**Kick-off: power steering pump for the diesel van engine**

The van's steering needs a belt-driven hydraulic pump with its own pulley, fed from a remote reservoir. We plan for 60,000 a year, at no more than €50 each including bought parts.

**Steering.** The gear needs 7 to 10 litres a minute at every pump speed from 1,000 rpm (idle) to 7,500 rpm, at any load. At full lock it needs at least 8 MPa; the hoses allow 12 MPa. Oil runs from -30 to 100 °C, with peaks of 120 °C.

**Drive.** Seven-rib PK belt, on a pulley 116.6 mm over the ribs, clockwise seen from the pulley. Belt pull is up to 1,000 N, 800 N on average. The bearings must last 4,000 hours at a mean of 2,400 rpm.

**Mounting.** An 8 mm bracket stands between pulley and pump body, its rear face 27 mm behind the belt's centre line, with an opening 56 mm square round the shaft. Two M10 × 1.25 bolts pass through it from the front, 80 mm apart, 2 mm above the shaft's centre. They are tightened with the pulley on, by a socket 21 mm in outside diameter. A slotted stay takes a third such bolt from the rear, 78 mm behind the bracket's rear face and 41 mm left of the shaft, seen from the pulley.

**Connections.** The 14 mm reservoir hose arrives from the front, over the belt, and must clear the pulley by 15 mm. The hose supplier continues the pressure line from a 10 mm steel tube end.

**Room and mass.** 145 mm along the shaft, 155 mm wide and 185 mm high, pipes and pulley included. At most 4 kg dry.

**Our works.** We are an iron foundry and machine shop. We cannot form beads on tube, and we have no cam grinder: our grinding is round, flat or indexed.

---

## What idle and top speed ask of one pump

Idle sets the displacement. Allowing 1.5 l/min of hot leakage, 7 l/min at 1,000 rpm needs 8.5 cm³ a turn. I take 9.9 cm³, which leaves 8.4 l/min at idle.

Top speed then gives 9.9 × 7.5 = 74 l/min, over seven times what the gear may have. The surplus must return to suction inside the pump.

Torque at 9.6 MPa is 9.9 × 9.6 / 2π = 15 N·m, or about 17 N·m with friction.

## Choices that set the layout

| Question | Taken | Alternative | Why it loses |
|---|---|---|---|
| Pumping | Vanes in a two-lobed ring | Vanes in a one-lobed ring | The oil pushes the rotor sideways with 9.6 × 36.4 × 15 = 5.2 kN. The rear bush would see about 35 MPa instead of 2.9 |
| | | Two gears | Similar side loads, about 5 kN on each gear |
| Surplus oil | Valve in the housing | Valve in the pressure line | 74 l/min in a 7 mm bore runs at 32 m/s |
| Pressure cap | Pilot ball on a 2 mm seat inside the flow spool | Direct valve for the full flow | An 8 mm seat needs a 450 N spring; the pilot needs 28 N |
| Shaft | Ball bearing in front of the rotor, bush behind | Two bearings in the nose, 20 mm apart | The front one carries up to 2.2 kN, and lasts about 1,100 h at the mean pull |
| Castings | Grey iron | Aluminium | At 100 °C a 14 mm bore opens 0.012 mm more than its steel spool. On a 0.02 mm gap, that quadruples the leakage |

The 4 kg limit leaves room for iron, which our own foundry pours.

## Cam, rotor and vanes

The cam's radius runs from 18.5 to 21.5 mm and its width is 15 mm. With ten 1.6 mm vanes, a turn displaces 2 × 15 × [π(21.5² − 18.5²) − 10 × 1.6 × 3] = 9,870 mm³.

The cam dwells for 36° at each extreme, one vane pitch, so a vane does not slide while it seals. The 8.6 mm vanes project at most 3.3 mm from the rotor. Outlet oil under them holds them out.

The rotor is 0.025 mm narrower than the ring and floats on its splines. Outlet pressure behind the side plate clamps plate and ring to the cover. Between the O-rings' mean radii, 24.7 and 11.3 mm, 10.3 MPa gives 15.6 kN, or 3.9 kN for each of four M8 bolts.

Suction oil passes two flats on the ring and a channel in the cover, through an estimated 126 mm² in all. That means 9.8 m/s at 7,500 rpm, and 25 m/s in the 8 mm drilling that feeds them. That speed takes 850 × 25² / 2 = 0.27 MPa, and the atmosphere gives 0.1, so the jet of returning oil must supply the rest. Whether it does has to be worked out before release, then tested at top speed; if not, the drilling must be wider.

## Holding the flow and capping the pressure

All delivered oil passes a 3.1 mm orifice in the outlet union. The pressure drop across it pushes a 13.98 mm spool against a spring of 2.04 N/mm, compressed 15 mm at rest. After 1.5 mm of travel the bypass opens: 2.04 × 16.5 / 153.5 = 0.22 MPa. With a discharge coefficient of 0.73, that passes about 7.5 l/min.

At full lock, 28 N on the 2 mm relief seat lets the ball lift at 8.9 MPa. Pressure behind the spool falls, the spool opens, and nearly all the oil circulates inside. Shims under the seat's head set this pressure: 0.1 mm more takes off 0.2 MPa.

## Belt pull, bracket and stay

The belt pulls 23.6 mm in front of the bearing's centre, and the bush lies 68.8 mm behind it. At 1,000 N the bearing carries 1,340 N and the bush 340 N. A 6203 (9.56 kN) at the mean pull carries 1,074 N: (9,560 / 1,074)³ million turns, or 4,900 h at 2,400 rpm.

The bracket bolts enter blind threads in the housing's lugs. The stay's bolt is threaded into the cover's lug alone, so it does not draw the two castings together. Five pulley windows are milled to 24 mm across, centred 40.05 mm from the shaft like the bolts, so the 21 mm socket has 1.5 mm free all round.

A 2 mm drain in the side plate leads leakage from the lip seal to suction, so the seal sees no outlet pressure.

## Pieces and how we make them

The cost aim decides for pressing the ring, rotor and plate: their ports and outlines come from the die, and mainly grinding is left.

| Piece | Material | Process |
|---|---|---|
| Housing, cover | Grey iron | Sand cast, machined, painted |
| Pulley | Grey iron | Sand cast with spokes, turned outside and inside the rim, broached, windows milled at their outer edges |
| Shaft | 42CrMo4 | Turned, hobbed, induction hardened, ground |
| Cam ring, rotor | Sintered steel | Pressed, hardened, ground, the cam by an outside shop |
| Side plate | Sintered steel | Pressed, drilled, steam treated, ground |
| Vanes | Tool steel O1 | Blanked, hardened, ground |
| Spool | 16MnCr5 | Turned, case hardened, ground |
| Relief seat | 23MnB4 | Headed, thread-rolled, drilled, hardened |
| Ball guide | C10C | Headed in one blow |
| Union | 11SMnPb30 | Turned from hexagon bar |
| Banjo eye, hose spigot | S235 | Turned, then brazed to the pipes |
| Pipes | S235 tube | Bent, brazed, plated, painted |
| Suction flange | DC01 | Stamped |
| Springs | Spring steel | Coiled |

The shapes follow. Castings have draft and fillets, and the housing's long oil ways are straight drillings, two of them with plugged mouths. No tool reaches their crossings, so housings go out for thermal deburring. Since we cannot bead tube, the hose end is turned and brazed on.

Bearing, bush, lip seal, circlip, O-rings, dowels, plugs, key, shims, relief ball, copper rings, washers, nut and bolts are bought.

## Order of assembly

1. Set plugs, cover dowels and lip seal in the housing. Press the bearing on the shaft, set its key, pass the shaft through the seal and fit the circlip.
2. Put bush, dowels and O-ring in the cover, then stack ring, rotor, vanes and side plate on it. Unevenly placed dowels allow one way only.
3. Join the castings, turning the shaft until its splines enter, and bolt them.
4. Build the relief valve into the spool. Fit flow spring, spool and union.
5. Bolt on the suction pipe, fit pulley and nut, and clamp the banjo. The flange's tail stops the pressure pipe from swinging as its bolt is tightened; I allow 500 N there.

## Check against the brief

| Target | Verdict |
|---|---|
| 7 to 10 l/min, all speeds and loads | **Missed in one corner, and not shown elsewhere.** Estimated 7.5 to 9.8 without load: within a tenth of both limits, on an assumed discharge coefficient that has to be measured. At 8 MPa the bypass jet's force on the spool lifts it above 10 from about 4,600 rpm, to 11.6 at 7,500. A stronger flow spring and a smaller orifice must make that force count for less. Their sizes have to be worked out and tested; the greater pressure drop costs some power |
| 8 to 12 MPa at full lock | Estimated 9.6, and 10.3 at 7,500 rpm; to be tested |
| 4,000 h of bearing life | Ball bearing: 4,900 h by calculation at a steady 800 N, but not shown for the real pull. A pull that swings higher shortens this; a constant 1,000 N would leave about 2,500 h. The 4,000 h allow a cubic mean of 855 N, so the buyer must be asked how the pull varies. The grease's life in this heat is still to be worked out. Bush, at up to 2.9 MPa and 3.9 m/s: its oil film has to be calculated, then tested |
| 145 × 155 × 185 mm | Met as drawn: 128 × 137.5 × 184 |
| 4 kg | Met: 3.3 kg |
| Belt, bracket, stay | Met: the belt's centre is 27.1 mm in front of the lugs' faces, for 27; the bolts are 80 mm apart and 2 mm up; the nose takes at most 54 mm of the 56 mm opening; the stay's face lies 78 mm back, its bolt 41 mm left. The rim runs 3 mm in front of the bracket |
| 21 mm socket | Met: 12 − 10.5 = 1.5 mm free all round. Left as cast, the windows would free only 0.25 mm at their outer edges, and sand castings vary by more. They cannot be cast further out, where the rim has its stock for turning, so their outer edges are milled, to 0.45 mm short of the turned rim |
| Hose 15 mm clear of the pulley | Met: 27 mm under the spigot, over 20 under a hose 22 mm across |
| 10 mm pressure tube | Met: its straight end is 40 mm long. A compression fitting wants straight tube for about twice the length of its nut, which is up to 18 mm in this size, so 36 mm. The tube's top is at 183.3 mm, within the height of 185 |
| -30 to 120 °C | Nitrile O-rings and a fluororubber lip; to be tested, above all the lip at -30 °C, where common fluororubber is stiff. The lip is therefore of a low-temperature grade, which costs more |
| 60,000 a year | Served by castings, pressings and headed parts, except for the cam: an outside grinder with room for as many has still to be found |
| €50 | Not costed; that has to be done before release. Iron, sintered parts and standard bought parts serve it; outside deburring and cam grinding, the milled pulley windows and the low-temperature lip add to it |

Two weak spots come from our works. Indexed grinding would leave the cam up to 0.1 mm off its curve, and the ring needs one continuous cut, so we buy that grinding in and depend on another shop for it. The brazed hose end adds a joint and narrows the suction bore from 12 to 10 mm.

## Too much oil at speed

The model that follows still has the flow spring and orifice that let the flow rise above 10 l/min. Their change holds up the pump's release, as it leaves a need of the brief open.

design.py (build123d, millimetres) builds the pieces and their assembly, and ends with product, the parts list, where each made piece names the folder of its shop programs. Its other words: bodies: what moves as one, the first standing still; joins: how the copies of a body hold; joints: a tree, each at 0 in the pose drawn; holds_by: the pair that keeps a setting, or hand, or load; flexible: thin and springy; stops: copies that meet at the end of a range; followers: pushed along until they touch; springs: their two ends; order: each copy with the way it comes from, and how far; show: about six seconds of the product at work; stands: false if it is held, hung or bolted down; mounted: what a wall, door or bench holds; part_of: the larger machine; yearly: how many are made in a year; spec: the ratings, loads, sizes and flows of such a product. Part 1 of 2:

FILE: design.py
"""Balanced vane pump for power steering. The shaft runs along x; x = 0 is the joint of housing and cover."""
import math
from functools import cache

from build123d import *


# Castings
STOCK, DRAFT = 2, 1.5
BODY_R, BODY_FRONT_R, BODY_END, NOSE_R, NOSE_END = 33.5, 32, 36, 24.5, 73.7
BOLT_Y, BOLT_Z, EAR_R, EAR_END = 27.5, 25.5, 8.8, 16
HUMP_Z, HUMP_R = 33.5, 10.5  # it carries the suction passage
LUG_Y, LUG_Z, LUG_R, LUG_ROOT = 41, 2, 10, (0, -1, 15)
LUG_X, LUG_FACE, LUG_FACE_Y = (36.5, 61.5), 58.5, 27  # as cast, and as faced outboard of the nose
MOUNT_Y, MOUNT_D, MOUNT_PITCH, MOUNT_THREAD, MOUNT_DRILLED = 40, 10, 1.25, 15, 17  # M10 x 1.25, blind: the bracket lies before the lugs
STAY_SPOT = 30  # the cover's lug has that thread too, right through: a bolt from the rear clamps a slotted stay on this face, so no bolt draws the two castings together
PAD_Z, PAD_FOOT = 50, 8
PAD = [(6.3, 0, 14), (12, -25.5, 8), (33, -26.5, 2.5), (33.5, -37, 6), (46.3, -37, 6), (47.7, 0, 3.5), (42, 4.5, 3.5),
       (41, 27, 5), (12, 25.5, 8)]  # x, y, corner radius
VALVE_X, VALVE_Z, VALVE_END, VALVE_FACE = 34, 35.5, -41.5, 45
PORT_BOSS, WEB_END = 14.5, 35.5  # radius of the iron round the union's thread; the web under it carries the sensing link
VALVE_BOSS = [(0, VALVE_END), (10.7, VALVE_END, 1.5), (11.3, -15), (PORT_BOSS + 0.9, 0, 10), (PORT_BOSS, VALVE_FACE + STOCK), (0, VALVE_FACE + STOCK)]
VALVE_WEB = [(31, -18.5), (47, -18.5), PAD[5], (46.8, WEB_END, 3.5), (32.3, WEB_END, 3.5)]
COVER_T, COVER_BACK, DOME_R, BOLT_SPOT = 12.5, 20, 25, 20
COVER_LUG_BACK, COVER_LUG_T = 21, 19.5  # as cast and as spot-faced
BOLT_D, BOLT_L, BOLT_HOLE = 8, 25, 9
BOLT_THREAD, BOLT_DRILL = 13, 6.8
BOLTS = [(i * BOLT_Y, k * BOLT_Z) for i in (-1, 1) for k in (-1, 1)]
PIN_D, PIN_L, PINS = 4, 10, [(-19, -29.5), (19, -29.5)]  # dowels in the joint: they centre the cover, and let it on one way only
PIN_TIGHT, PIN_SLIP, LEAD_IN = 0.01, 0.03, 0.8  # seats of bearing, seal and bush have a lead-in of 30 degrees

# Pumping group: 9.9 cm3 a turn, clockwise at the pulley; about 1.5 l/min leaks back, hot and at relief
ROOM_D, RING_D, RING_W, RING_FLAT = 56, 55.8, 15, 25.5  # oil passes the ring at two flats, where it bends least; 200 MPa at 100 bar
CAM_MAJOR, CAM_MINOR, CAM_TURN, DWELL = 21.5, 18.5, -45, 18  # a vane does not slide while it seals between two ports
SIDE_PLAY, SLOT_PLAY = 0.025, 0.02  # vanes are graded to the rotor
ROTOR_D, ROTOR_W, VANES, ROOT_R, ROOT_D = 36.4, RING_W - SIDE_PLAY, 10, 10.5, 2.6
SLOT_W, VANE_H, TIP_R = 1.6, 8.6, 2.4
VANE_T = SLOT_W - SLOT_PLAY
PLATE_D, PLATE_T, PLATE_BORE, PLATE_STEP = RING_D, 10, 14, 25
FLOOR = RING_W + PLATE_T + 0.1
PORT_R, PORT_W, PORT_HALF, INLET_R, INLET_DEEP = 19.3, 4, 21, 26.2, 5
CHANNEL_W, CHANNEL_DEEP = 3, 8  # in the cover, 2 clear of the dowel; the cover's suction ports are as deep
CHANNEL_R = INLET_R + (PORT_W - CHANNEL_W) / 2
THROAT_W, THROAT_FROM, THROAT_TO = 5, 15, 34  # between these angles, where the ring's flats run out, channel and step are wider
THROAT_R = INLET_R + (PORT_W - THROAT_W) / 2
NOTCH_ANGLE, NOTCH_DEEP = 14, 1.2  # a vee before each outlet lets the pressure into a cell gently
UNDER_W, UNDER_DEEP, MIRROR_DEEP = 2, 1, 2  # oil under the vanes; pockets that balance the outlets
DOWEL_D, DOWEL_L, DOWEL_IN, DOWEL_SLIP, DOWEL_SOCKET = 3, 26, 6, 3.05, 5.5  # pressed into the cover
DOWEL_PLACES = (21.6, 45), (22.4, 235)  # radius and angle; not opposite, so that ring and plate fit one way only
DOWELS = [tuple(Vector(r, 0).rotate(Axis.Z, angle))[:2] for r, angle in DOWEL_PLACES]
DRAIN_D, DRAIN_Z, DRAIN_TURN = 2, 3.9, 10  # the plate's drain leads leakage from the shaft and the lip seal to the suction side
RETURN_D, RETURN_L, RETURN_Z, RETURN_TILT = 3.2, 18.5, -3.5, 55  # the cover's draws leakage through the bush
RETURN_SPOT_D, RETURN_SPOT_DEEP = 4, 4.5  # it starts square, on a spot face in the wall of a suction port
RETURN_AT = Rot(0, 0, DRAIN_TURN) * Pos(PORT_R, 0, RETURN_Z) * Rot(0, RETURN_TILT, 0)

# O-rings, all of 2 mm cord, squeezed 20 to 25%; those of plate and union are of 90 Shore
CORD, GROOVE_W, GROOVE_DEEP = 2, 2.6, 1.5
PLATE_RINGS, PLATE_GROOVES = (20, 48), (11.3, 24.7)  # bores of the rings, middle radii of their grooves
COVER_SEAL = ((0, 0, 30.5), (0, HUMP_Z, 7))
UNION_RING, SUCTION_SEAT, PIPE_SEAT = 10.5, 19.5, 14.2

# Passages in the housing; thermal deburring clears their crossings before the plugs are set
GALLERY_R, GALLERY_DEEP = (13.2, 22.8), 4
FEED_R, FEED_W, FEED_DEEP, BYPASS_D, SUCTION_D = 27.8, 9, 14, 8, 10
OUTLET_D, OUTLET_FROM, OUTLET_TO = 5.5, (FLOOR, 7, 16.6), (36, 12.5, 31.5)
SENSE_D, SENSE_X, SENSE_Y = 3, 39.5, 30.5
LINK_D, LINK_MOUTH = 4.2, (SENSE_X, WEB_END, 18)  # under the valve, from the union to the spring's room, in 4 mm of iron or more
LINK_L = LINK_MOUTH[1] + SENSE_Y
CROSS_D, CROSS_FROM, CROSS_TO = 2.5, (36.7, 30.7, 28.1), (SENSE_X, 18, LINK_MOUTH[2])  # drilled through the union's port, clear of the link's plug
PLUG_D, PLUG_L, LINK_PLUG_D, LINK_PLUG_L = 4, 5.2, 5, 7  # expander plugs: each stands on a step, and its ball drives a toothed sleeve into the wall
PLUG_DEEP, LINK_PLUG_DEEP = PLUG_L + 1, LINK_PLUG_L + 0.5

# Shaft and its bearings: a belt pull of 1000 N puts 1340 N on the ball bearing and 340 N on the bush in the cover
SHAFT_D, JOURNAL_D, BEARING_SEAT_D, HUB_SEAT_D, NECK_D = 17, 9.97, 17.01, 16.98, 10.3
COLLAR_D, COLLAR_X = 21.5, 52  # it bears the 22 kN of the nut
MODULE, TEETH, FLANK, SPLINE_PLAY = 0.6, 20, 25, 0.1
SPLINE_D, ROTOR_BORE = MODULE * (TEETH + 2), MODULE * (TEETH - 1)
SHAFT_FROM, SHAFT_TO, SHAFT_ROOM = -13.8, 107, 18
BUSH_BORE, BUSH_D, BUSH_L, OIL_GROOVE = 10, 12, 12, (2, 0.4)
BUSH_DEEP, RECESS_D, RECESS_DEEP = LEAD_IN + BUSH_L, 10.5, 15.5
SEAL_X, SEAL_D, SEAL_W = 44, 30, 7
SEAL_MOUTH = SEAL_X + SEAL_W + LEAD_IN
BEARING_X, BEARING_D, BEARING_W, BEARING_RELIEF = 56, 40, 12, 34  # 6203, on k5 and in H7, between a shoulder and the circlip
CLIP_X = BEARING_X + BEARING_W
CLIP_T, CLIP_GROOVE, CLIP_SLOT = 1.75, 42.5, 1.85  # DIN 472
KEY_X, KEY_W, KEY_L, KEY_SUNK, KEYWAY_TO = 78, 5, 16, 3, 10.8  # DIN 6885
NUT_D, NUT_PITCH, SEAT_END, NUT_X = 12, 1.75, 88, 92
SHAFT_RELIEF = (9.5, SEAT_END, SEAT_END + 2 * NUT_PITCH)  # grooves are (diameter, from, to)
SHAFT = [(BUSH_BORE - 1, SHAFT_FROM), (JOURNAL_D, -BUSH_DEEP), (JOURNAL_D, 0), (SPLINE_D, 1.5), (SPLINE_D, RING_W), (NECK_D, 18), (NECK_D, 23.5),
         (SHAFT_D - 1, 28.5), (SHAFT_D - 1, SEAL_X - 2), (SHAFT_D, SEAL_X), (SHAFT_D, COLLAR_X), (COLLAR_D, COLLAR_X), (COLLAR_D, BEARING_X),
         (BEARING_SEAT_D, BEARING_X), (BEARING_SEAT_D, CLIP_X), (HUB_SEAT_D, CLIP_X),
         (HUB_SEAT_D, SEAT_END - 0.5), (HUB_SEAT_D - 1, SEAT_END), (NUT_D, SEAT_END), (NUT_D, SHAFT_TO - 1.3), (NUT_D - 2.6, SHAFT_TO)]  # d, x

# Pulley: section PK to ISO 9982; cast with five spokes, and turned inside the rim too, so that it runs in balance
PULLEY_R, PULLEY_X, PULLEY_W, FLANGE_T = 61, 85.6, 32, 1.8
GROOVES, PITCH, GROOVE_ANGLE, RIB_R, RIB_TIP, RIB_ROOT = 7, 3.56, 40, 58.3, 0.35, 0.5
RIM_R, LIP_R, RIM_DISH, WEB_X, WEB_T, WEB_DISH, WEB_FLAT_R = 52.5, 59.4, 3.6, 80.3, 3.8, 1.4, 47
WINDOWS, WINDOW, WINDOW_TURN = 5, ((31, 0, 8.5), (38.8, 0, 12)), 43  # as cast
MILLED_D, MILLED_R = 24, math.hypot(MOUNT_Y, LUG_Z)  # their outer edges are milled: a 21 mm socket passes to the mounting bolts, 1.5 clear all round
HUB_R, HUB_TIP_R = 16, 12.1
AXIS_H = PULLEY_R

VALVE_D, VALVE_FLOOR, VALVE_DRILL, SPOOL_D, STROKE = 14, -37, 13.7, 13.98, 8
SPOOL_NOSE, SPOOL_SHOULDER, SPOOL_TAIL, SPOOL_BORE, SPOOL_FLOOR = 10.5, -14, -24.5, 7, 3
SPOOL_EDGE = BYPASS_D / 2 + 1.5  # it laps the bypass at rest
SPOOL_GROOVES, VENT_D, VENT_Y = [(10, -4, 3), (13, -7.5, -6.5), (13, -11.5, -10.5)], 2.5, -1  # the waist, and two that balance the land
SPOOL = [(9.8, SPOOL_TAIL), (10.4, SPOOL_TAIL + 0.3), (10.4, SPOOL_SHOULDER), (SPOOL_D, SPOOL_SHOULDER), (SPOOL_D, SPOOL_EDGE), (7, SPOOL_EDGE),
         (7, SPOOL_NOSE - 0.5), (6, SPOOL_NOSE)]
FLOW_SPRING = dict(wire=1.2, outer=13.2, active_coils=6, free_length=38, fitted_length=SPOOL_SHOULDER - VALVE_FLOOR)
SEAT_D, SEAT_PITCH, SEAT_L, SEAT_AF, SEAT_HEAD, SEAT_HOLE, DAMPER_D = 8, 1, 9.5, 9, 3.5, 2, 1.5
SHIM_D, SHIM_T, SHIM_THINNEST, SEAT_THREAD = 10, 1, 0.2, 10  # the shim is chosen on the test rig, from 0.2 to 1.8: each 0.1 takes off 0.2 MPa
SEAT_Y, SEAT_RELIEF = SPOOL_TAIL - SHIM_T, (SEAT_D + 0.1, 1)  # the counterbore takes the run-out of the seat's thread
BALL_D, LEAST_LIFT, GUIDE_D, GUIDE_HEAD, GUIDE_STEM, CUP_DEEP = 3, 0.8, 6.4, 3, 3.8, 1
LIFT = LEAST_LIFT + SHIM_T - SHIM_THINNEST  # the ball can lift with every shim; the pilot flow needs 0.08
BALL_Y = SEAT_Y + SEAT_L + math.sqrt(BALL_D**2 - SEAT_HOLE**2) / 2
GUIDE_Y = BALL_Y + BALL_D / math.sqrt(3) - CUP_DEEP
GUIDE_L = SPOOL_FLOOR - LIFT - GUIDE_Y
RELIEF_SPRING = dict(wire=0.9, outer=6, active_coils=8, free_length=18.6, fitted_length=SPOOL_FLOOR - GUIDE_Y - GUIDE_HEAD)
FINE, COPPER_T = 1.5, 1.5  # pitch of union and banjo bolt; DIN 7603 rings
UNION_D, UNION_AF, UNION_END, UNION_THREAD, UNION_BORE = 20, 24, 54.5, 34, 6  # 8 mm of thread carry 20 kN at 55 MPa
UNION_SEAT = VALVE_FACE + COPPER_T
UNION_GROOVE, UNION_RELIEF = (10.8, 22, 22 + GROOVE_W), (17.8, UNION_SEAT - 3.6, UNION_SEAT - 1.1)  # the collar behind the relief centres the copper ring
ORIFICE_D, ORIFICE_Y, UNION_FLOOR = 3.1, 16, 13.5
UNION = [(9, SPOOL_NOSE), (10, SPOOL_NOSE + 0.5), (10, 19), (13.1, 19), (13.9, 20), (13.9, UNION_THREAD),
         (UNION_D - 2, UNION_THREAD), (UNION_D, UNION_THREAD + 1), (UNION_D, UNION_SEAT)]
PORT_THREAD, PORT_DRILLED, LEAD_IN_D = 13.3, 17, 15.2
BANJO_D, BANJO_L, BANJO_THREAD, BANJO_DRILLED = 14, 26, 12.3, 14.8  # DIN 7643 bolt, M14 x 1.5
EYE_R, EYE_W, EYE_BORE, EYE_GROOVE, EYE_SOCKET = 13.5, 13, 14.1, (17, 6), 9
EYE_Y = UNION_END + COPPER_T + EYE_W / 2

# Pipes
LINE_D, LINE_WALL, LINE_LEAN, LINE_RUN, LINE_BEND_R, LINE_BEND, LINE_END = 10, 1.5, 31, 20, 28, 47, 40  # the straight end takes a compression fitting
PIPE_X, PIPE_D, PIPE_WALL, PIPE_SUNK, PIPE_RUN, PIPE_BEND_R, PIPE_END = 21.5, 14, 1, 4, 25.5, 25, 5.8
SPIGOT_L, SPIGOT_LAP, BEAD_D = 29, 5.5, 16  # for a 14 mm hose; the beads are turned on a brazed end, not rolled
BRAZE_GAP = 0.1  # on precision tube, EN 10305-1
FLANGE_PLATE_T, SCREW_X, SCREW_Y, SCREW_D, SCREW_L, SCREW_HOLE = 4, 19, 17.5, 6, 16, 6.6
FLANGE = [(6.7, 0, 14), (12.7, -25.2, 7), (24.6, -25.2, 7), (35, 0, 14), (30.5, 38, 20), (36.6, 55, 6), (36.6, 64, 2),
          (15.8, 64, 4)]  # its tail stops the pressure pipe when the banjo bolt is tightened
SCREW_THREAD, WASHER_T = 10.5, 1.6

UP = (Align.CENTER, Align.CENTER, Align.MIN)
CUT = Mode.SUBTRACT


def tan(degrees):
    return math.tan(math.radians(degrees))


def polar(r, angle):
    return tuple(Vector(r, 0).rotate(Axis.Z, angle))[:2]


def outline(corners):
    """A face through corners (x, y) or (x, y, radius)."""
    with BuildSketch() as face:
        with BuildLine():
            FilletPolyline(*[c[:2] for c in corners], radius=[(*c, 0)[2] for c in corners], close=True)
        make_face()
    return face.sketch


def tangents(*circles):
    """Where a belt round the circles (x, y, radius) leaves and meets them, anticlockwise."""
    points = []
    for a, b in zip(circles, circles[1:] + circles[:1]):
        turn = math.atan2(b[1] - a[1], b[0] - a[0]) - math.acos((a[2] - b[2]) / math.dist(a[:2], b[:2]))
        points += [(x + r * math.cos(turn), y + r * math.sin(turn)) for x, y, r in (a, b)]
    return points


def hull(*circles):
    with BuildSketch() as face:
        Polygon(*tangents(*circles), align=None)
        for x, y, r in circles:
            with Locations((x, y)):
                Circle(r)
    return face.sketch


def revolved(corners):
    """A round body about z, from its half section (radius, z)."""
    with BuildPart() as body:
        with BuildSketch(Plane.XZ):
            add(outline(corners))
        revolve(axis=Axis.Z)
    return body.part


def turned(steps):
    """A solid round body about z, from its steps (diameter, z)."""
    return revolved([(0, steps[0][1]), *[(d / 2, z) for d, z in steps], (0, steps[-1][1])])


def tube(outer, inner, z0, z1):
    return revolved([(inner / 2, z0), (outer / 2, z0), (outer / 2, z1), (inner / 2, z1)])


def hole(at, way, *steps, point=140, clear=3):
    """A stepped hole (diameter, depth) that starts clear of its mouth and ends in a drill's point."""
    corners, top = [(0, -clear)], -clear
    for d, depth in steps:
        corners += [(d / 2, top), (d / 2, depth)]
        top = depth
    return Plane(at, z_dir=way).location * Rot(0, 0, 200) * revolved([*corners, (0, depth + d / 2 / tan(point / 2))])


def lead_in(at, way, d):
    """The chamfer at the mouth of a seat."""
    return Plane(at, z_dir=way).location * Rot(0, 0, 200) * turned([(d + 2 * LEAD_IN * tan(30), 0), (d - 2 * LEAD_IN * tan(30), 2 * LEAD_IN)])


def drilling(start, end, d, clear=3):
    return hole(start, Vector(end) - start, (d, math.dist(start, end)), point=118, clear=clear)


def hexagon(flats, z0, z1):
    """A hexagon with the corners of its top turned off."""
    with BuildPart() as head:
        with BuildSketch(Plane.XY.offset(z0)):
            RegularPolygon(flats / 2, 6, major_radius=False)
        extrude(amount=z1 - z0)
        add(turned([(1.2 * flats, z0), (1.2 * flats, z1 - 0.07 * flats), (0.96 * flats, z1)]), mode=Mode.INTERSECT)
    return head.part


def drafted(face, x0, x1):
    """The face drawn out along x, between ends that have draft toward +y and -y and rounded edges."""
    lean = 60 * tan(DRAFT)
    with BuildPart() as block:
        with BuildSketch(Plane.YZ.offset(-2 * STOCK)):
            add(face)
        extrude(amount=NOSE_END)
        with BuildSketch():
            Polygon((x0, 0), (x0 + lean, -60), (x1 - lean, -60), (x1, 0), (x1 - lean, 60), (x0 + lean, 60), align=None)
        extrude(amount=60, both=True, mode=Mode.INTERSECT)
        fillet([e for e in block.edges() if e.center().X > 0 and e.bounding_box().size.X < 3 and e.bounding_box().size.Y > 0.01], 1.5)
    return block.part


def ears(top):
    """Two bolt bosses and the web between them; the upper pair has the hump."""
    with BuildSketch() as face:
        add(hull((-BOLT_Y, BOLT_Z, EAR_R), (0, BOLT_Z / 2, EAR_R), (BOLT_Y, BOLT_Z, EAR_R), (0, BOLT_Z + 1, EAR_R)), rotation=0 if top else 180)
        if top:
            with Locations((0, HUMP_Z)):
                Circle(HUMP_R)
            fillet([v for v in face.vertices() if v.Y > HUMP_Z + 1 and abs(abs(v.X) - HUMP_R) < 1], 9)
    return face.sketch


def inside_corners(face):
    """The sharp corners of an outline."""
    edges = face.edges()
    ends = [(e @ t, e % t) for e in edges for t in (0, 1)]
    return [v for v in face.vertices() if Vector.cross(*[way for at, way in ends if (at - Vector(v)).length < 1e-4][:2]).length > 0.05]


def lug(side):
    return hull((side * LUG_Y, LUG_Z, LUG_R), LUG_ROOT)


@cache
def housing_casting():
    """Grey iron, parted at y = 0, with stock on the joint, the nose, the lugs, the pad and the valve's mouth."""
    with BuildPart() as top:
        with BuildSketch(Plane.XY.offset(PAD_FOOT)) as foot:
            add([outline(PAD), outline(VALVE_WEB)])
            fillet(inside_corners(foot.sketch_local), 2.5)
        extrude(amount=VALVE_Z - PAD_FOOT)
        fillet(top.edges().group_by(Axis.Z)[0], 3)
        with BuildSketch(Plane.XY.offset(VALVE_Z)):
            add(outline(PAD))
        extrude(amount=PAD_Z + 2 * STOCK - VALVE_Z)
        add(Pos(VALVE_X, 0, VALVE_Z) * Rot(-90, 0, -100) * revolved(VALVE_BOSS))
        fillet(top.edges(Select.NEW), 2)
    with BuildPart() as casting:
        add(Rot(0, 90, 0) * revolved([(0, -2 * STOCK), (BODY_R + 0.2, -2 * STOCK), (BODY_FRONT_R, BODY_END - 7, 12), (NOSE_R, BODY_END, 4), (NOSE_R, NOSE_END + 2 * STOCK), (0, NOSE_END + 2 * STOCK)]))
        for block in (drafted(ears(False), -8, EAR_END), drafted(ears(True), -8, EAR_END), drafted(lug(-1) + lug(1), *LUG_X)):
            add(block)
            fillet([e for e in casting.edges(Select.NEW) if e.bounding_box().max.X > 0], 3)
        add(top.part)
        fillet(casting.edges(Select.NEW), 2)
    return casting.part

def make_housing():
    along, back, down, inward = (1, 0, 0), (-1, 0, 0), (0, 0, -1), (0, -1, 0)
    seats = (BEARING_D, BEARING_X), (BEARING_RELIEF, SEAL_MOUTH), (SEAL_D, SEAL_X), (SHAFT_ROOM, FLOOR - 2)
    bore = VALVE_FACE - VALVE_FLOOR
    with BuildPart() as housing:
        add(housing_casting())
        Box(NOSE_END, 200, 2 * PAD_Z, align=(Align.MIN, Align.CENTER, Align.CENTER), mode=Mode.INTERSECT)  # joint, nose and pad are faced
        with BuildSketch(Plane.YZ.offset(LUG_FACE)):  # and so are the lugs, all over
            Rectangle(4 * LUG_Y, 4 * LUG_R)
            Rectangle(2 * LUG_FACE_Y, 4 * LUG_R, mode=CUT)
        extrude(amount=3 * STOCK, mode=CUT)
        with BuildSketch(Plane.YZ):  # from the suction passage to both flats of the cam ring
            add(hull((0, 0, FEED_R), (0, HUMP_Z, FEED_W / 2)))
        extrude(amount=FEED_DEEP, mode=CUT)
        add([  # from the joint: room for the pumping group, pressure gallery, bypass, holes for bolts and dowels
            hole((0, 0, 0), along, (ROOM_D, FLOOR), point=180),
            Rot(0, 90, 0) * tube(2 * GALLERY_R[1], 2 * GALLERY_R[0], FLOOR - 1, FLOOR + GALLERY_DEEP),
            hole((0, 0, HUMP_Z), along, (BYPASS_D, VALVE_X - 1)),
            *[hole((0, y, z), along, (BOLT_D, BOLT_THREAD), (BOLT_DRILL, EAR_END)) for y, z in BOLTS],
            *[hole((0, y, z), along, (PIN_D - PIN_TIGHT, PIN_L / 2 + 0.5), (PIN_D - 0.2, PIN_L / 2 + 1.5)) for y, z in PINS]], mode=CUT)
        add([  # from the nose: seats of bearing and seal, circlip groove, mounting threads
            hole((NOSE_END, 0, 0), back, *[(d, NOSE_END - x) for d, x in seats], point=180),
            lead_in((NOSE_END, 0, 0), back, BEARING_D), lead_in((SEAL_MOUTH, 0, 0), back, SEAL_D),
            Rot(0, 90, 0) * tube(CLIP_GROOVE, SEAL_D, CLIP_X, CLIP_X + CLIP_SLOT),
            *[hole((LUG_FACE, y, LUG_Z), back, (MOUNT_D, MOUNT_THREAD), (MOUNT_D - MOUNT_PITCH, MOUNT_DRILLED), point=180) for y in (-MOUNT_Y, MOUNT_Y)]], mode=CUT)
        add([  # from the pad: suction port, flange screws, sensing hole
            hole((PIPE_X, 0, PAD_Z), down, (SUCTION_SEAT, GROOVE_DEEP), (PIPE_SEAT, PIPE_SUNK + 1), (SUCTION_D, PAD_Z - HUMP_Z)),
            *[hole((SCREW_X, y, PAD_Z), down, (SCREW_D, SCREW_THREAD), (SCREW_D - 1, SCREW_THREAD + 2)) for y in (-SCREW_Y, SCREW_Y)],
            hole((SENSE_X, -SENSE_Y, PAD_Z), down, (PLUG_D, PLUG_DEEP), (SENSE_D, PAD_Z - LINK_MOUTH[2]), point=118)], mode=CUT)
        add([  # from the far side: valve bore, and the link to the sensing hole
            hole((VALVE_X, VALVE_FACE, VALVE_Z), inward, (2 * UNION_D, 0), (UNION_D, PORT_THREAD), (UNION_D - FINE, PORT_DRILLED),
                 (VALVE_D, bore - 0.6), (VALVE_DRILL, bore), point=180),
            hole((VALVE_X, VALVE_FACE - PORT_DRILLED, VALVE_Z), inward, (LEAD_IN_D, 0), point=60, clear=1),  # for the union's O-ring
            hole(LINK_MOUTH, inward, (LINK_PLUG_D, LINK_PLUG_DEEP), (LINK_D, LINK_L), point=118)], mode=CUT)
        add([drilling(OUTLET_FROM, OUTLET_TO, OUTLET_D, clear=6), drilling(CROSS_FROM, CROSS_TO, CROSS_D)], mode=CUT)
    return housing.part


def inlet_ports(reach):
    """The two suction ports, out to half a port's width beyond the given radius."""
    with BuildSketch() as port:
        with BuildLine():
            arcs = [CenterArc((0, 0), r, -PORT_HALF, 2 * PORT_HALF) for r in (PORT_R, reach)]
            for end in (0, 1):
                Line(arcs[0] @ end, arcs[1] @ end)
        make_face()
        offset(amount=PORT_W / 2)
        add(port.sketch, rotation=180)
    return port.sketch


def inlet_throats():
    """They lead into the suction ports from above."""
    with BuildSketch() as throat:
        SlotArc(Edge.make_circle(THROAT_R, start_angle=THROAT_FROM, end_angle=THROAT_TO), THROAT_W)
        mirror(about=Plane.YZ)
    return throat.sketch


def cover_inlets():
    """The cover's suction ports, and the channel that joins them over the top, where it opens out to the housing's suction passage."""
    with BuildSketch() as room:
        add(hull((0, 0, CHANNEL_R + CHANNEL_W / 2), (0, HUMP_Z, FEED_W / 2)))
        Circle(CHANNEL_R - CHANNEL_W / 2, mode=CUT)
        Rectangle(2 * ROOM_D, ROOM_D, align=(Align.CENTER, Align.MAX), mode=CUT)
        add(inlet_throats())
        add(inlet_ports(INLET_R))
    return room.sketch


def outlet_ports():
    with BuildSketch() as port:
        SlotArc(Edge.make_circle(PORT_R, start_angle=90 - PORT_HALF, end_angle=90 + PORT_HALF), PORT_W)
        add(port.sketch, rotation=180)
    return port.sketch


def under_vane_groove():
    """A ring under the rotor's slots, fed from both outlet ports."""
    with BuildSketch() as groove:
        Circle(ROOT_R + UNDER_W / 2)
        Rectangle(UNDER_W, 2 * PORT_R)
        Circle(ROOT_R - UNDER_W / 2, mode=CUT)
    return groove.sketch


def layer(face, height, edge):
    """The face drawn down from the stock on the joint, with draft and a rounded edge."""
    with BuildPart() as block:
        extrude(face, height + STOCK, dir=(0, 0, 1), taper=DRAFT)
        fillet(block.edges().group_by(Axis.Z)[-1], edge)
    return Pos(0, 0, STOCK) * mirror(block.part, Plane.XY, mode=Mode.PRIVATE)


@cache
def cover_casting():
    """Grey iron, drawn along its axis, with stock on the joint and under the bolt heads."""
    with BuildSketch() as plate:
        Circle(BODY_R)
        add([ears(False), ears(True)])
        fillet(inside_corners(plate.sketch), 3)
    with BuildSketch() as dome:
        Circle(DOME_R)
        add(hull((0, HUMP_Z - 2.5, HUMP_R - 1), (0, 0, HUMP_R + 2)))
        fillet(inside_corners(dome.sketch), 8)
    arm = hull((-LUG_Y, LUG_Z, LUG_R + 0.3), (-DOME_R / 2, 0, LUG_R + 3))
    with BuildPart() as casting:
        add(layer(plate.sketch, COVER_T + 1.5, 1.5))
        for block in (layer(dome.sketch, COVER_BACK, 5), layer(arm, COVER_LUG_BACK, 2)):
            add(block)
            fillet([e for e in casting.edges(Select.NEW) if e.bounding_box().min.Z < 0], 3)
    return casting.part


def make_cover():
    inward = (0, 0, -1)
    with BuildPart() as cover:
        add(cover_casting())
        split(bisect_by=Plane.XY, keep=Keep.BOTTOM)
        groove = offset(hull(*COVER_SEAL), GROOVE_W / 2, mode=Mode.PRIVATE) - offset(hull(*COVER_SEAL), -GROOVE_W / 2, mode=Mode.PRIVATE)
        for face, depth in ((groove, GROOVE_DEEP), (cover_inlets(), CHANNEL_DEEP), (outlet_ports(), MIRROR_DEEP), (under_vane_groove(), UNDER_DEEP)):
            extrude(face, depth, dir=inward, mode=CUT)
        add([hole((0, 0, 0), inward, (BUSH_D, BUSH_DEEP), (RECESS_D, RECESS_DEEP), point=180), lead_in((0, 0, 0), inward, BUSH_D)], mode=CUT)
        add(RETURN_AT * hole((0, 0, 0), inward, (RETURN_SPOT_D, RETURN_SPOT_DEEP), (RETURN_D, RETURN_L), clear=0), mode=CUT)
        add([hole(at, inward, (DOWEL_D - PIN_TIGHT, DOWEL_IN + 0.5), (DOWEL_D - 0.2, DOWEL_IN + 1.5)) for at in DOWELS], mode=CUT)
        add([hole(at, inward, (PIN_D + PIN_SLIP, PIN_L / 2 + 1), (PIN_D - 0.2, PIN_L / 2 + 2)) for at in PINS], mode=CUT)
        add([hole((*at, -COVER_T), (0, 0, 1), (BOLT_SPOT, 0), (BOLT_HOLE, COVER_BACK), clear=10) for at in BOLTS], mode=CUT)
        add(hole((-LUG_Y, LUG_Z, -COVER_LUG_T), (0, 0, 1), (STAY_SPOT, 0), (MOUNT_D, COVER_BACK)), mode=CUT)
    return cover.part


def cam_radius(angle):
    """The cam dwells about both axes, and rises between them along a cosine."""
    ramp = (abs((angle - CAM_TURN + 90) % 180 - 90) - DWELL) / (90 - 2 * DWELL)
    return CAM_MINOR + (CAM_MAJOR - CAM_MINOR) * (1 + math.cos(math.pi * min(max(ramp, 0), 1))) / 2


def cam_track(stock=0):
    with BuildSketch() as track:
        with BuildLine():
            for axis in range(CAM_TURN, CAM_TURN + 360, 90):
                CenterArc((0, 0), cam_radius(axis) - stock, axis - DWELL, 2 * DWELL)
                for start in range(axis + DWELL, axis + 90 - DWELL, 6):
                    ThreePointArc(*[polar(cam_radius(a) - stock, a) for a in (start, start + 3, start + 6)])
        make_face()
    return track.sketch


def ring_section(stock=0):
    with BuildSketch() as section:
        Circle(RING_D / 2)
        with PolarLocations(RING_FLAT, 2, 45, 180):
            Rectangle(RING_D, RING_D, align=(Align.MIN, Align.CENTER), mode=CUT)
        add(cam_track(stock), mode=CUT)
        with Locations(*DOWELS):
            Circle(DOWEL_SLIP / 2 - stock, mode=CUT)
    return section.sketch


def make_cam_ring():
    with BuildPart() as ring:
        extrude(ring_section(), RING_W)
    return ring.part


def plate_inlets():
    """The plate's suction ports, and the step over the top of its rim that widens the way to them. Below, the rim stays whole round the dowel."""
    with BuildSketch() as room:
        Circle(PLATE_D)
        Circle(PLATE_STEP, mode=CUT)
        Rectangle(2 * PLATE_D, PLATE_D, align=(Align.CENTER, Align.MAX), mode=CUT)
        add(inlet_throats())
        add(inlet_ports(PLATE_D / 2))
    return room.sketch


def notch():
    """A vee that runs down into the leading end of the upper outlet."""
    tip, root = Vector(polar(PORT_R, 90 + PORT_HALF + NOTCH_ANGLE)), Vector(*polar(PORT_R, 90 + PORT_HALF), NOTCH_DEEP)
    with BuildPart() as vee:
        with BuildSketch(Plane(root, x_dir=(tip - root).cross(Vector(0, 0, 1)), z_dir=tip - root)):
            Polygon((0, 0), (2, 2), (-2, 2), align=None)
        extrude(amount=1.5 * (tip - root).length)
    return vee.part


def plate_pressing(stock=0):
    with BuildPart() as plate:
        add(tube(PLATE_D, PLATE_BORE, -stock, PLATE_T + stock))
        for face, depth in ((plate_inlets(), INLET_DEEP), (outlet_ports(), PLATE_T + 1), (under_vane_groove(), UNDER_DEEP)):
            extrude(face.moved(Pos(0, 0, -1)), depth + 1, dir=(0, 0, 1), mode=CUT)
        add([notch(), Rot(0, 0, 180) * notch()], mode=CUT)
        add([tube(2 * r + GROOVE_W, 2 * r - GROOVE_W, PLATE_T - GROOVE_DEEP, PLATE_T + 1) for r in PLATE_GROOVES], mode=CUT)
    return plate.part


def make_side_plate():
    with BuildPart() as plate:
        add(plate_pressing())
        add([hole(at, (0, 0, 1), (DOWEL_SLIP, DOWEL_SOCKET), point=118) for at in DOWELS], mode=CUT)
        add(Rot(0, 0, DRAIN_TURN) * hole((PORT_R, 0, DRAIN_Z), (-1, 0, 0), (DRAIN_D, PORT_R)), mode=CUT)
    return plate.part


def spline(play=0):
    """The section of the involute spline, grown all round by the play."""
    pitch_r, flank = MODULE * TEETH / 2, math.radians(FLANK)
    radii = [pitch_r - 1.25 * MODULE + 2.25 * MODULE * k / 2 for k in range(3)]

    def point(r, side):
        angle = math.acos(min(pitch_r * math.cos(flank) / r, 1))
        half = math.pi / 2 / TEETH + math.tan(flank) - flank - math.tan(angle) + angle + play / 2 / r
        return Vector(r + play, 0).rotate(Axis.Z, side * math.degrees(half))

    with BuildSketch() as tooth:
        with BuildLine():
            flanks = [ThreePointArc(*[point(r, side) for r in radii]) for side in (-1, 1)]
            RadiusArc(flanks[1] @ 1, flanks[0] @ 1, radii[-1] + play)
            Polyline(flanks[0] @ 0, (0, 0), flanks[1] @ 0)
        make_face()
    with BuildSketch() as section:
        Circle(radii[0] + play)
        with PolarLocations(0, TEETH):
            add(tooth.sketch)
    return section.sketch


def rotor_section(slot=SLOT_W):
    with BuildSketch() as section:
        Circle(ROTOR_D / 2)
        Circle(ROTOR_BORE / 2, mode=CUT)
        with PolarLocations(ROOT_R, VANES):
            Circle(ROOT_D / 2, mode=CUT)
            Rectangle(ROTOR_D / 2, slot, align=(Align.MIN, Align.CENTER), mode=CUT)
    return section.sketch


def make_rotor():
    with BuildPart() as rotor:
        extrude(rotor_section(), ROTOR_W)
        extrude(spline(SPLINE_PLAY), ROTOR_W, dir=(0, 0, 1), mode=CUT)
    return rotor.part


def make_vane():
    """Its origin is the centre of the tip's crown."""
    with BuildPart() as vane:
        with BuildSketch():
            Circle(TIP_R)
            Rectangle(VANE_H - TIP_R, VANE_T, align=(Align.MAX, Align.CENTER))
            Rectangle(2 * VANE_H, VANE_T, mode=Mode.INTERSECT)
        extrude(amount=ROTOR_W)
    return vane.part


def vane_radius(angle):
    """How far out the origin of the vane at this angle lies when its crown touches the cam."""
    cam = [polar(cam_radius(angle + k / 20), k / 20) for k in range(-50, 51)]
    return min(x - math.sqrt(TIP_R**2 - y**2) for x, y in cam)


def make_shaft():
    with BuildPart() as shaft:
        add(turned(SHAFT))
        add(tube(COLLAR_D, *SHAFT_RELIEF), mode=CUT)
        with BuildSketch():
            Circle(SPLINE_D)
            add(spline(), mode=CUT)
        extrude(amount=20, mode=CUT)
        with BuildSketch(Plane.YZ.offset(SHAFT_D / 2 - KEY_SUNK)):
            with Locations((0, KEY_X)):
                SlotOverall(KEY_L, KEY_W, rotation=90)
        extrude(amount=KEY_W, mode=CUT)
    return shaft.part


def pulley_rim():
    """The belt's face from flange to flange, as corners (radius, x, corner radius)."""
    crest = RIB_R + RIB_TIP * (1 / math.sin(math.radians(GROOVE_ANGLE / 2)) - 1)
    root = crest - PITCH / 2 / tan(GROOVE_ANGLE / 2)
    ribs = [(crest, PULLEY_X + k * PITCH / 2, RIB_TIP) if (k + GROOVES) % 2 == 0 else (root, PULLEY_X + k * PITCH / 2, RIB_ROOT) for k in range(1 - GROOVES, GROOVES)]
    foot = GROOVES * PITCH / 2 - (crest - RIB_R) * tan(GROOVE_ANGLE / 2)
    flange = [(PULLEY_R, PULLEY_W / 2, 0.6), (PULLEY_R, PULLEY_W / 2 - FLANGE_T, 0.6), (RIB_R, foot, 0)]
    return [*[(r, PULLEY_X - x, c) for r, x, c in flange], *ribs, *[(r, PULLEY_X + x, c) for r, x, c in flange[::-1]]]


def pulley_body(outside, hub, inside=RIM_R, corner=1):
    """Rim, spokes and hub. outside: the rim's outer faces; hub: its faces, front to back; inside, corner: the rim's bore at the spokes."""
    back, front = WEB_X - WEB_T / 2, WEB_X + WEB_T / 2
    with BuildPart() as pulley:
        add(revolved([(WEB_FLAT_R, back + WEB_DISH), (inside, back + WEB_DISH, corner), *outside, (inside, front + WEB_DISH, corner), (WEB_FLAT_R, front + WEB_DISH),
                      (HUB_R + 0.6, front - WEB_DISH, 3), *hub, (HUB_R + 0.3, back - WEB_DISH, 3)]))
        with BuildSketch(Plane.XY.offset(WEB_X + WEB_DISH)):
            with PolarLocations(0, WINDOWS, WINDOW_TURN):
                add(hull(*WINDOW))
        extrude(amount=PULLEY_W, both=True, taper=-DRAFT, mode=CUT)
    return pulley.part


def make_pulley():
    back, front = PULLEY_X - PULLEY_W / 2, PULLEY_X + PULLEY_W / 2
    with BuildPart() as pulley:
        add(pulley_body([(RIM_R, back + RIM_DISH), (LIP_R, back), *pulley_rim(), (LIP_R, front), (RIM_R, front - RIM_DISH)],
                        [(HUB_R, NUT_X), (SHAFT_D / 2, NUT_X), (SHAFT_D / 2, CLIP_X), (HUB_TIP_R, CLIP_X), (HUB_R, CLIP_X + HUB_R - HUB_TIP_R)]))
        Box(KEYWAY_TO, KEY_W, NUT_X, align=(Align.MIN, Align.CENTER, Align.MIN), mode=CUT)
        with PolarLocations(MILLED_R, WINDOWS, WINDOW_TURN):
            Cylinder(MILLED_D / 2, 2 * PULLEY_X, rotation=(0, 0, 180), align=UP, mode=CUT)
    return pulley.part

def make_spool():
    with BuildPart() as spool:
        add(turned(SPOOL))
        add([tube(VALVE_D + 1, *groove) for groove in SPOOL_GROOVES], mode=CUT)
        add(hole((0, 0, SPOOL_TAIL), (0, 0, 1), SEAT_RELIEF, (SEAT_D, SEAT_THREAD), (SPOOL_BORE, SPOOL_FLOOR - SPOOL_TAIL), point=180), mode=CUT)
        add(hole((VALVE_D / 2, 0, VENT_Y), (-1, 0, 0), (VENT_D, VALVE_D)), mode=CUT)
    return spool.part

def make_relief_seat():
    with BuildPart() as seat:
        add(turned([(SEAT_D, 0), (SEAT_D, SEAT_L - 0.8), (SEAT_D - 1.6, SEAT_L)]))
        with BuildSketch():
            RegularPolygon(SEAT_AF / 2, 6, major_radius=False)
        extrude(amount=-SEAT_HEAD)
        add(hole((0, 0, SEAT_L), (0, 0, -1), (SEAT_HOLE, SEAT_L + SEAT_HEAD / 2 + 0.3), point=118), mode=CUT)
        add(hole((0, SEAT_AF / 2, -SEAT_HEAD / 2), (0, -1, 0), (DAMPER_D, SEAT_AF / 2), point=118), mode=CUT)
    return seat.part


GUIDE = [(0, CUP_DEEP), (CUP_DEEP * math.sqrt(3), 0), (GUIDE_D / 2 - 0.3, 0), (GUIDE_D / 2, 0.3), (GUIDE_D / 2, GUIDE_HEAD), (GUIDE_STEM / 2, GUIDE_HEAD),
         (GUIDE_STEM / 2, GUIDE_L), (0, GUIDE_L)]


def make_ball_guide():
    return revolved(GUIDE)


def make_flow_spring():
    return tube(FLOW_SPRING["outer"], FLOW_SPRING["outer"] - 2 * FLOW_SPRING["wire"], 0, FLOW_SPRING["fitted_length"])


def make_relief_spring():
    return tube(RELIEF_SPRING["outer"], RELIEF_SPRING["outer"] - 2 * RELIEF_SPRING["wire"], 0, RELIEF_SPRING["fitted_length"])


def make_union():
    with BuildPart() as union:
        add([turned(UNION), hexagon(UNION_AF, UNION_SEAT, UNION_END)])
        add([tube(UNION_AF, *UNION_GROOVE), tube(UNION_AF, *UNION_RELIEF)], mode=CUT)
        add(hole((0, 0, UNION_END), (0, 0, -1), (BANJO_D, BANJO_THREAD), (BANJO_D - FINE, BANJO_DRILLED), (UNION_BORE, UNION_END - UNION_FLOOR)), mode=CUT)
        add([hole((VALVE_D / 2, 0, y), (-1, 0, 0), (d, VALVE_D / 2)) for d, y in ((ORIFICE_D, ORIFICE_Y), (DAMPER_D, SENSE_Y))], mode=CUT)
    return union.part


def make_banjo_eye():  # for an M14 banjo bolt and 10 mm tube
    with BuildPart() as eye:
        Sphere(EYE_R, rotation=(0, 0, 180))
        add(tube(3 * EYE_R, EYE_BORE, -EYE_W / 2, EYE_W / 2), mode=Mode.INTERSECT)
        Cylinder(EYE_GROOVE[0] / 2, EYE_GROOVE[1], rotation=(0, 0, 180), mode=CUT)
        add(hole((EYE_R, 0, 0), (-1, 0, 0), (LINE_D + BRAZE_GAP, EYE_R - EYE_SOCKET), (LINE_D - 2 * LINE_WALL, EYE_R)), mode=CUT)
    return eye.part


def bent_tube(d, wall, run, radius, angle, end):
    """It starts along z and bends toward +x."""
    with BuildPart() as pipe:
        with BuildLine(Plane.XZ):
            first = Line((0, 0), (0, run))
            bend = CenterArc((radius, run), radius, 180, -angle)
            Line(bend @ 1, bend @ 1 + (bend % 1) * end)
        with BuildSketch():
            Circle(d / 2)
            Circle(d / 2 - wall, mode=CUT)
        sweep()
    return pipe.part


def make_pressure_pipe():
    return bent_tube(LINE_D, LINE_WALL, LINE_RUN, LINE_BEND_R, LINE_BEND, LINE_END)


def make_suction_pipe():
    return bent_tube(PIPE_D, PIPE_WALL, PIPE_RUN, PIPE_BEND_R, 90, PIPE_END)


STUB_R = (PIPE_D - BRAZE_GAP) / 2 - PIPE_WALL
SPIGOT = [(STUB_R, -SPIGOT_LAP), (STUB_R, 0), (BEAD_D / 2 - 0.2, 0, 0.6), (BEAD_D / 2 - 0.2, 1.6, 1), (PIPE_D / 2, 2.6), (PIPE_D / 2, SPIGOT_L - 7, 1),
          (BEAD_D / 2 + 0.2, SPIGOT_L - 4.7, 2), (PIPE_D / 2, SPIGOT_L - 1.5, 2), (PIPE_D / 2 - 0.2, SPIGOT_L)]


def make_hose_spigot():
    return revolved([(SUCTION_D / 2, -SPIGOT_LAP), *SPIGOT, (SUCTION_D / 2, SPIGOT_L)])


def make_suction_flange():
    with BuildPart() as flange:
        with BuildSketch():
            add(outline(FLANGE))
            with Locations((PIPE_X, 0)):
                Circle((PIPE_D + BRAZE_GAP) / 2, mode=CUT)
            with Locations((SCREW_X, -SCREW_Y), (SCREW_X, SCREW_Y)):
                Circle(SCREW_HOLE / 2, mode=CUT)
        extrude(amount=FLANGE_PLATE_T)
    return flange.part


# Bought parts

def make_bolt(d, length, flats, head):
    with BuildPart() as bolt:
        add([turned([(d - 1.2, -length), (d, 0.6 - length), (d, 0)]), hexagon(flats, 0, head)])
        add(turned([(0.76 * flats, 0.9 * head), (0.86 * flats, head)]), mode=CUT)  # the dent that the header leaves
    return bolt.part


def make_banjo_bolt():
    with BuildPart() as bolt:
        add(make_bolt(BANJO_D, BANJO_L, 19, 6))
        add(hole((0, 0, -BANJO_L), (0, 0, 1), (8, BANJO_L - 5)), mode=CUT)
        add(hole((BANJO_D / 2, 0, -COPPER_T - EYE_W / 2), (-1, 0, 0), (5, BANJO_D)), mode=CUT)
    return bolt.part


def make_dowel(d, length):
    return turned([(d - 0.6, 0), (d, 0.3), (d, length - 0.3), (d - 0.6, length)])


def make_plug(d, length):  # a sleeve with its ball driven home; its teeth are left off
    with BuildPart() as plug:
        add(turned([(d - 0.3, 0), (d, 0.15), (d, length)]))
        add(tube(0.75 * d, 0, length - d / 2, length), mode=CUT)
        with Locations((0, 0, length - d / 2 + 0.2)):
            Sphere(0.4 * d)
    return plug.part


def make_bush():
    with BuildPart() as bush:
        add(tube(BUSH_D, BUSH_BORE, 0, BUSH_L))
        Box(OIL_GROOVE[0], BUSH_BORE / 2 + OIL_GROOVE[1], BUSH_L, align=(Align.CENTER, Align.MIN, Align.MIN), mode=CUT)  # away from the load
    return bush.part


def make_nut():  # the teeth under its flange are left off
    with BuildPart() as nut:
        add([hexagon(18, 0, 12), turned([(26, 0), (26, 1.8), (18, 3.6)])])
        Cylinder(NUT_D / 2, 12, align=UP, mode=CUT)
    return nut.part


def make_lock_washer():
    with BuildPart() as washer:
        add(tube(11.8, 6.8, 0, WASHER_T))
        with Locations(Location((5.9, 0, WASHER_T / 2), (30, 0, 0))):
            Box(5.9, 0.4, 4 * WASHER_T, mode=CUT)
    return washer.part


def make_key():
    with BuildPart() as key:
        with BuildSketch():
            SlotOverall(KEY_L, KEY_W)
        extrude(amount=KEY_W)
        chamfer(key.faces().filter_by(Plane.XY).edges(), 0.3)
    return key.part


def make_lip_seal():
    r, h, w = SHAFT_D / 2, (SEAL_D - SHAFT_D) / 2, SEAL_W
    case = [(0.93, 0), (1, 0.1), (1, 0.9), (0.93, 1), (0.76, 1), (0.72, 0.95), (0.72, 0.28)]
    lip = [(0.3, 0.28), (0.25, 0.42), (0.3, 0.56), (0.4, 0.62), (0.36, 0.88), (0.23, 0.95), (0, 0.72), (0.205, 0.28), (0.22, 0)]
    return revolved([*[(r + a * h, b * w) for a, b in case], *[(r + a * w, b * w) for a, b in lip]])


def make_circlip():
    r = CLIP_GROOVE / 2
    with BuildPart() as clip:
        with BuildSketch():
            Circle(r)
            with Locations((0, -0.8)):
                Circle(r - 3.1, mode=CUT)
            with Locations((-6, 3.3 - r), (6, 3.3 - r)):
                Circle(2.4)
                Circle(1.25, mode=CUT)
            Circle(r, mode=Mode.INTERSECT)
            Rectangle(7, 2 * r, align=(Align.CENTER, Align.MAX), mode=CUT)
        extrude(amount=CLIP_T)
    return clip.part


def make_o_ring(bore):
    return Torus((bore + CORD) / 2, CORD / 2)


def make_cover_o_ring():
    path = hull(*COVER_SEAL).wire()
    with BuildPart() as ring:
        with BuildSketch(Plane(path @ 0, z_dir=path % 0)):
            Circle(CORD / 2)
        sweep(path=path)
    return ring.part


PUMP = Pos(0, 0, AXIS_H)
PIPE_AT = PUMP * Pos(PIPE_X, 0, PAD_Z - PIPE_SUNK)
SPIGOT_AT = PIPE_AT * Pos(PIPE_BEND_R + PIPE_END, 0, PIPE_RUN + PIPE_BEND_R) * Rot(0, 90, 0)
LINE_AT = PUMP * Pos(VALVE_X, EYE_Y, VALVE_Z) * Rot(0, LINE_LEAN, 0) * Pos(0, 0, EYE_SOCKET) * Rot(0, 0, 180)


def on_shaft(x, turn=0):
    return PUMP * Plane.YZ.offset(x).location * Rot(0, 0, turn)


def on_valve(y, turn=0):
    return PUMP * Pos(VALVE_X, y, VALVE_Z) * Rot(-90, 0, turn)


VANE_ANGLES = [360 / VANES * k for k in range(VANES)]
VANE_RADII = [vane_radius(a) for a in VANE_ANGLES]

if __name__ == "__main__":
    vane, bolt, screw = make_vane(), make_bolt(BOLT_D, BOLT_L, 13, 5.3), make_bolt(SCREW_D, SCREW_L, 10, 4)
    flip = Rot(180, 0, 0)
    seats = [on_shaft(-COVER_T) * Pos(y, z) * flip for y, z in BOLTS]
    screws = [PUMP * Pos(SCREW_X, y, PAD_Z + FLANGE_PLATE_T) for y in (-SCREW_Y, SCREW_Y)]
    assembly = Compound(children=[
        PUMP * make_housing(),  # Housing-1
        on_shaft(0) * make_cover(),  # Cover-1
        *[seat * tube(16, 8.4, 0, WASHER_T) for seat in seats],  # Cover washer
        *[seat * Pos(0, 0, WASHER_T) * Rot(0, 0, 15) * bolt for seat in seats],  # Cover bolt
        on_shaft(CORD / 2 - GROOVE_DEEP) * make_cover_o_ring(),  # Cover O-ring-1
        *[on_shaft(-PIN_L / 2) * Pos(at) * make_dowel(PIN_D, PIN_L) for at in PINS],  # Cover dowel
        *[on_shaft(-DOWEL_IN) * Pos(at) * make_dowel(DOWEL_D, DOWEL_L) for at in DOWELS],  # Dowel
        on_shaft(0) * make_cam_ring(),  # Cam ring-1
        on_shaft(SIDE_PLAY / 2) * make_rotor(),  # Rotor-1
        *[on_shaft(SIDE_PLAY / 2, a) * Pos(r, 0) * vane for a, r in zip(VANE_ANGLES, VANE_RADII)],  # Vane
        on_shaft(RING_W) * make_side_plate(),  # Side plate-1
        on_shaft(FLOOR - 0.8) * make_o_ring(PLATE_RINGS[0]),  # Inner O-ring-1
        on_shaft(FLOOR - 0.8) * make_o_ring(PLATE_RINGS[1]),  # Outer O-ring-1
        on_shaft(0) * make_shaft(),  # Shaft-1
        on_shaft(-BUSH_DEEP) * make_bush(),  # Bush-1
        on_shaft(SEAL_X + SEAL_W) * flip * make_lip_seal(),  # Lip seal-1
        on_shaft(BEARING_X) * tube(24.4, SHAFT_D, 0, BEARING_W),  # Bearing inner ring-1
        on_shaft(BEARING_X) * tube(BEARING_D, 24.8, 0, BEARING_W),  # Bearing outer ring-1
        on_shaft(CLIP_X) * make_circlip(),  # Circlip-1
        on_shaft(KEY_X) * Pos(SHAFT_D / 2 - KEY_SUNK, 0) * Rot(0, 90, 0) * make_key(),  # Key-1
        on_shaft(0) * make_pulley(),  # Pulley-1
        on_shaft(NUT_X) * make_nut(),  # Pulley nut-1
        PUMP * Pos(SENSE_X, -SENSE_Y, PAD_Z - PLUG_DEEP) * make_plug(PLUG_D, PLUG_L),  # Ball plug-1
        PUMP * Pos(LINK_MOUTH) * Rot(-90, 0, 0) * Pos(0, 0, -LINK_PLUG_DEEP) * make_plug(LINK_PLUG_D, LINK_PLUG_L),  # Link plug-1
        on_valve(VALVE_FLOOR) * make_flow_spring(),  # Flow spring-1
        on_valve(0) * make_spool(),  # Spool-1
        on_valve(SEAT_Y) * tube(SHIM_D, SEAT_RELIEF[0], 0, SHIM_T),  # Relief shim-1
        on_valve(SEAT_Y) * make_relief_seat(),  # Relief seat-1
        on_valve(BALL_Y) * Sphere(BALL_D / 2),  # Relief ball-1
        on_valve(GUIDE_Y) * make_ball_guide(),  # Ball guide-1
        on_valve(GUIDE_Y + GUIDE_HEAD) * make_relief_spring(),  # Relief spring-1
        on_valve(0) * make_union(),  # Union-1
        on_valve(UNION_GROOVE[1] + GROOVE_W / 2) * make_o_ring(UNION_RING),  # Union O-ring-1
        on_valve(VALVE_FACE) * tube(24, UNION_D + 0.2, 0, COPPER_T),  # Union washer-1
        *[on_valve(y) * tube(20, BANJO_D + 0.2, 0, COPPER_T) for y in (UNION_END, EYE_Y + EYE_W / 2)],  # Banjo washer
        on_valve(EYE_Y, LINE_LEAN - 90) * make_banjo_eye(),  # Banjo eye-1
        on_valve(EYE_Y + EYE_W / 2 + COPPER_T) * make_banjo_bolt(),  # Banjo bolt-1
        LINE_AT * make_pressure_pipe(),  # Pressure pipe-1
        PUMP * Pos(0, 0, PAD_Z) * make_suction_flange(),  # Suction flange-1
        PIPE_AT * make_suction_pipe(),  # Suction pipe-1
        SPIGOT_AT * make_hose_spigot(),  # Hose spigot-1
        PUMP * Pos(PIPE_X, 0, PAD_Z - GROOVE_DEEP / 2) * make_o_ring(PIPE_D),  # Suction O-ring-1
        *[at * tube(12, 6.4, 0, WASHER_T) for at in screws],  # Flange washer
        *[at * Pos(0, 0, WASHER_T) * make_lock_washer() for at in screws],  # Lock washer
        *[at * Pos(0, 0, 2 * WASHER_T) * Rot(0, 0, 35) * screw for at in screws],  # Flange bolt
    ])


def made(name, material, finish, *threads):
    return {name: {"folder": name.lower().replace(" ", "_"), "material": material, "finish": finish, "threads": list(threads)}}


def thread(male, d, pitch, start, end):
    return {"male": male, "d": d, "pitch": pitch, "from": list(start), "to": list(end)}


def o_ring(bore):
    return {"bought": f"ORING {bore}x{CORD}", "material": "rubber NBR", "finish": "black rubber"}


def dowel(d, length):
    return {"bought": f"hardened dowel pin {d} m6 x {length}, steel, ISO 8734", "material": "hardened steel, 60 HRC", "finish": "ground steel"}


def plug(d, length):
    return {"bought": f"ball expander plug {d} x {length}, steel, for a stepped hole {d} +0.1, 350 bar", "material": "case-hardened steel", "finish": "zinc steel"}


def put(copies, way, travel):
    return {"put": copies.split(", "), "from": way, "travel": travel}


def several(name, count):
    return ", ".join(f"{name}-{k + 1}" for k in range(count))


def in_pump(x, y, z):
    return [x, y, AXIS_H + z]


def valve_at(y, above=0):
    return in_pump(VALVE_X, y, VALVE_Z + above)


FRONT, REAR, FAR, NEAR, ABOVE = [1, 0, 0], [-1, 0, 0], [0, 1, 0], [0, -1, 0], [0, 0, 1]
BEARING = {"bought": "ball bearing 6203-2RS, 17 x 40 x 12, sealed and greased", "material": "bearing steel 100Cr6", "finish": "ground steel"}
CENTRE, RATED_BAR = in_pump(RING_W / 2, 0, 0), 100
SUCTION_MOUTH = (SPIGOT_AT * Pos(0, 0, SPIGOT_L - 2)).position
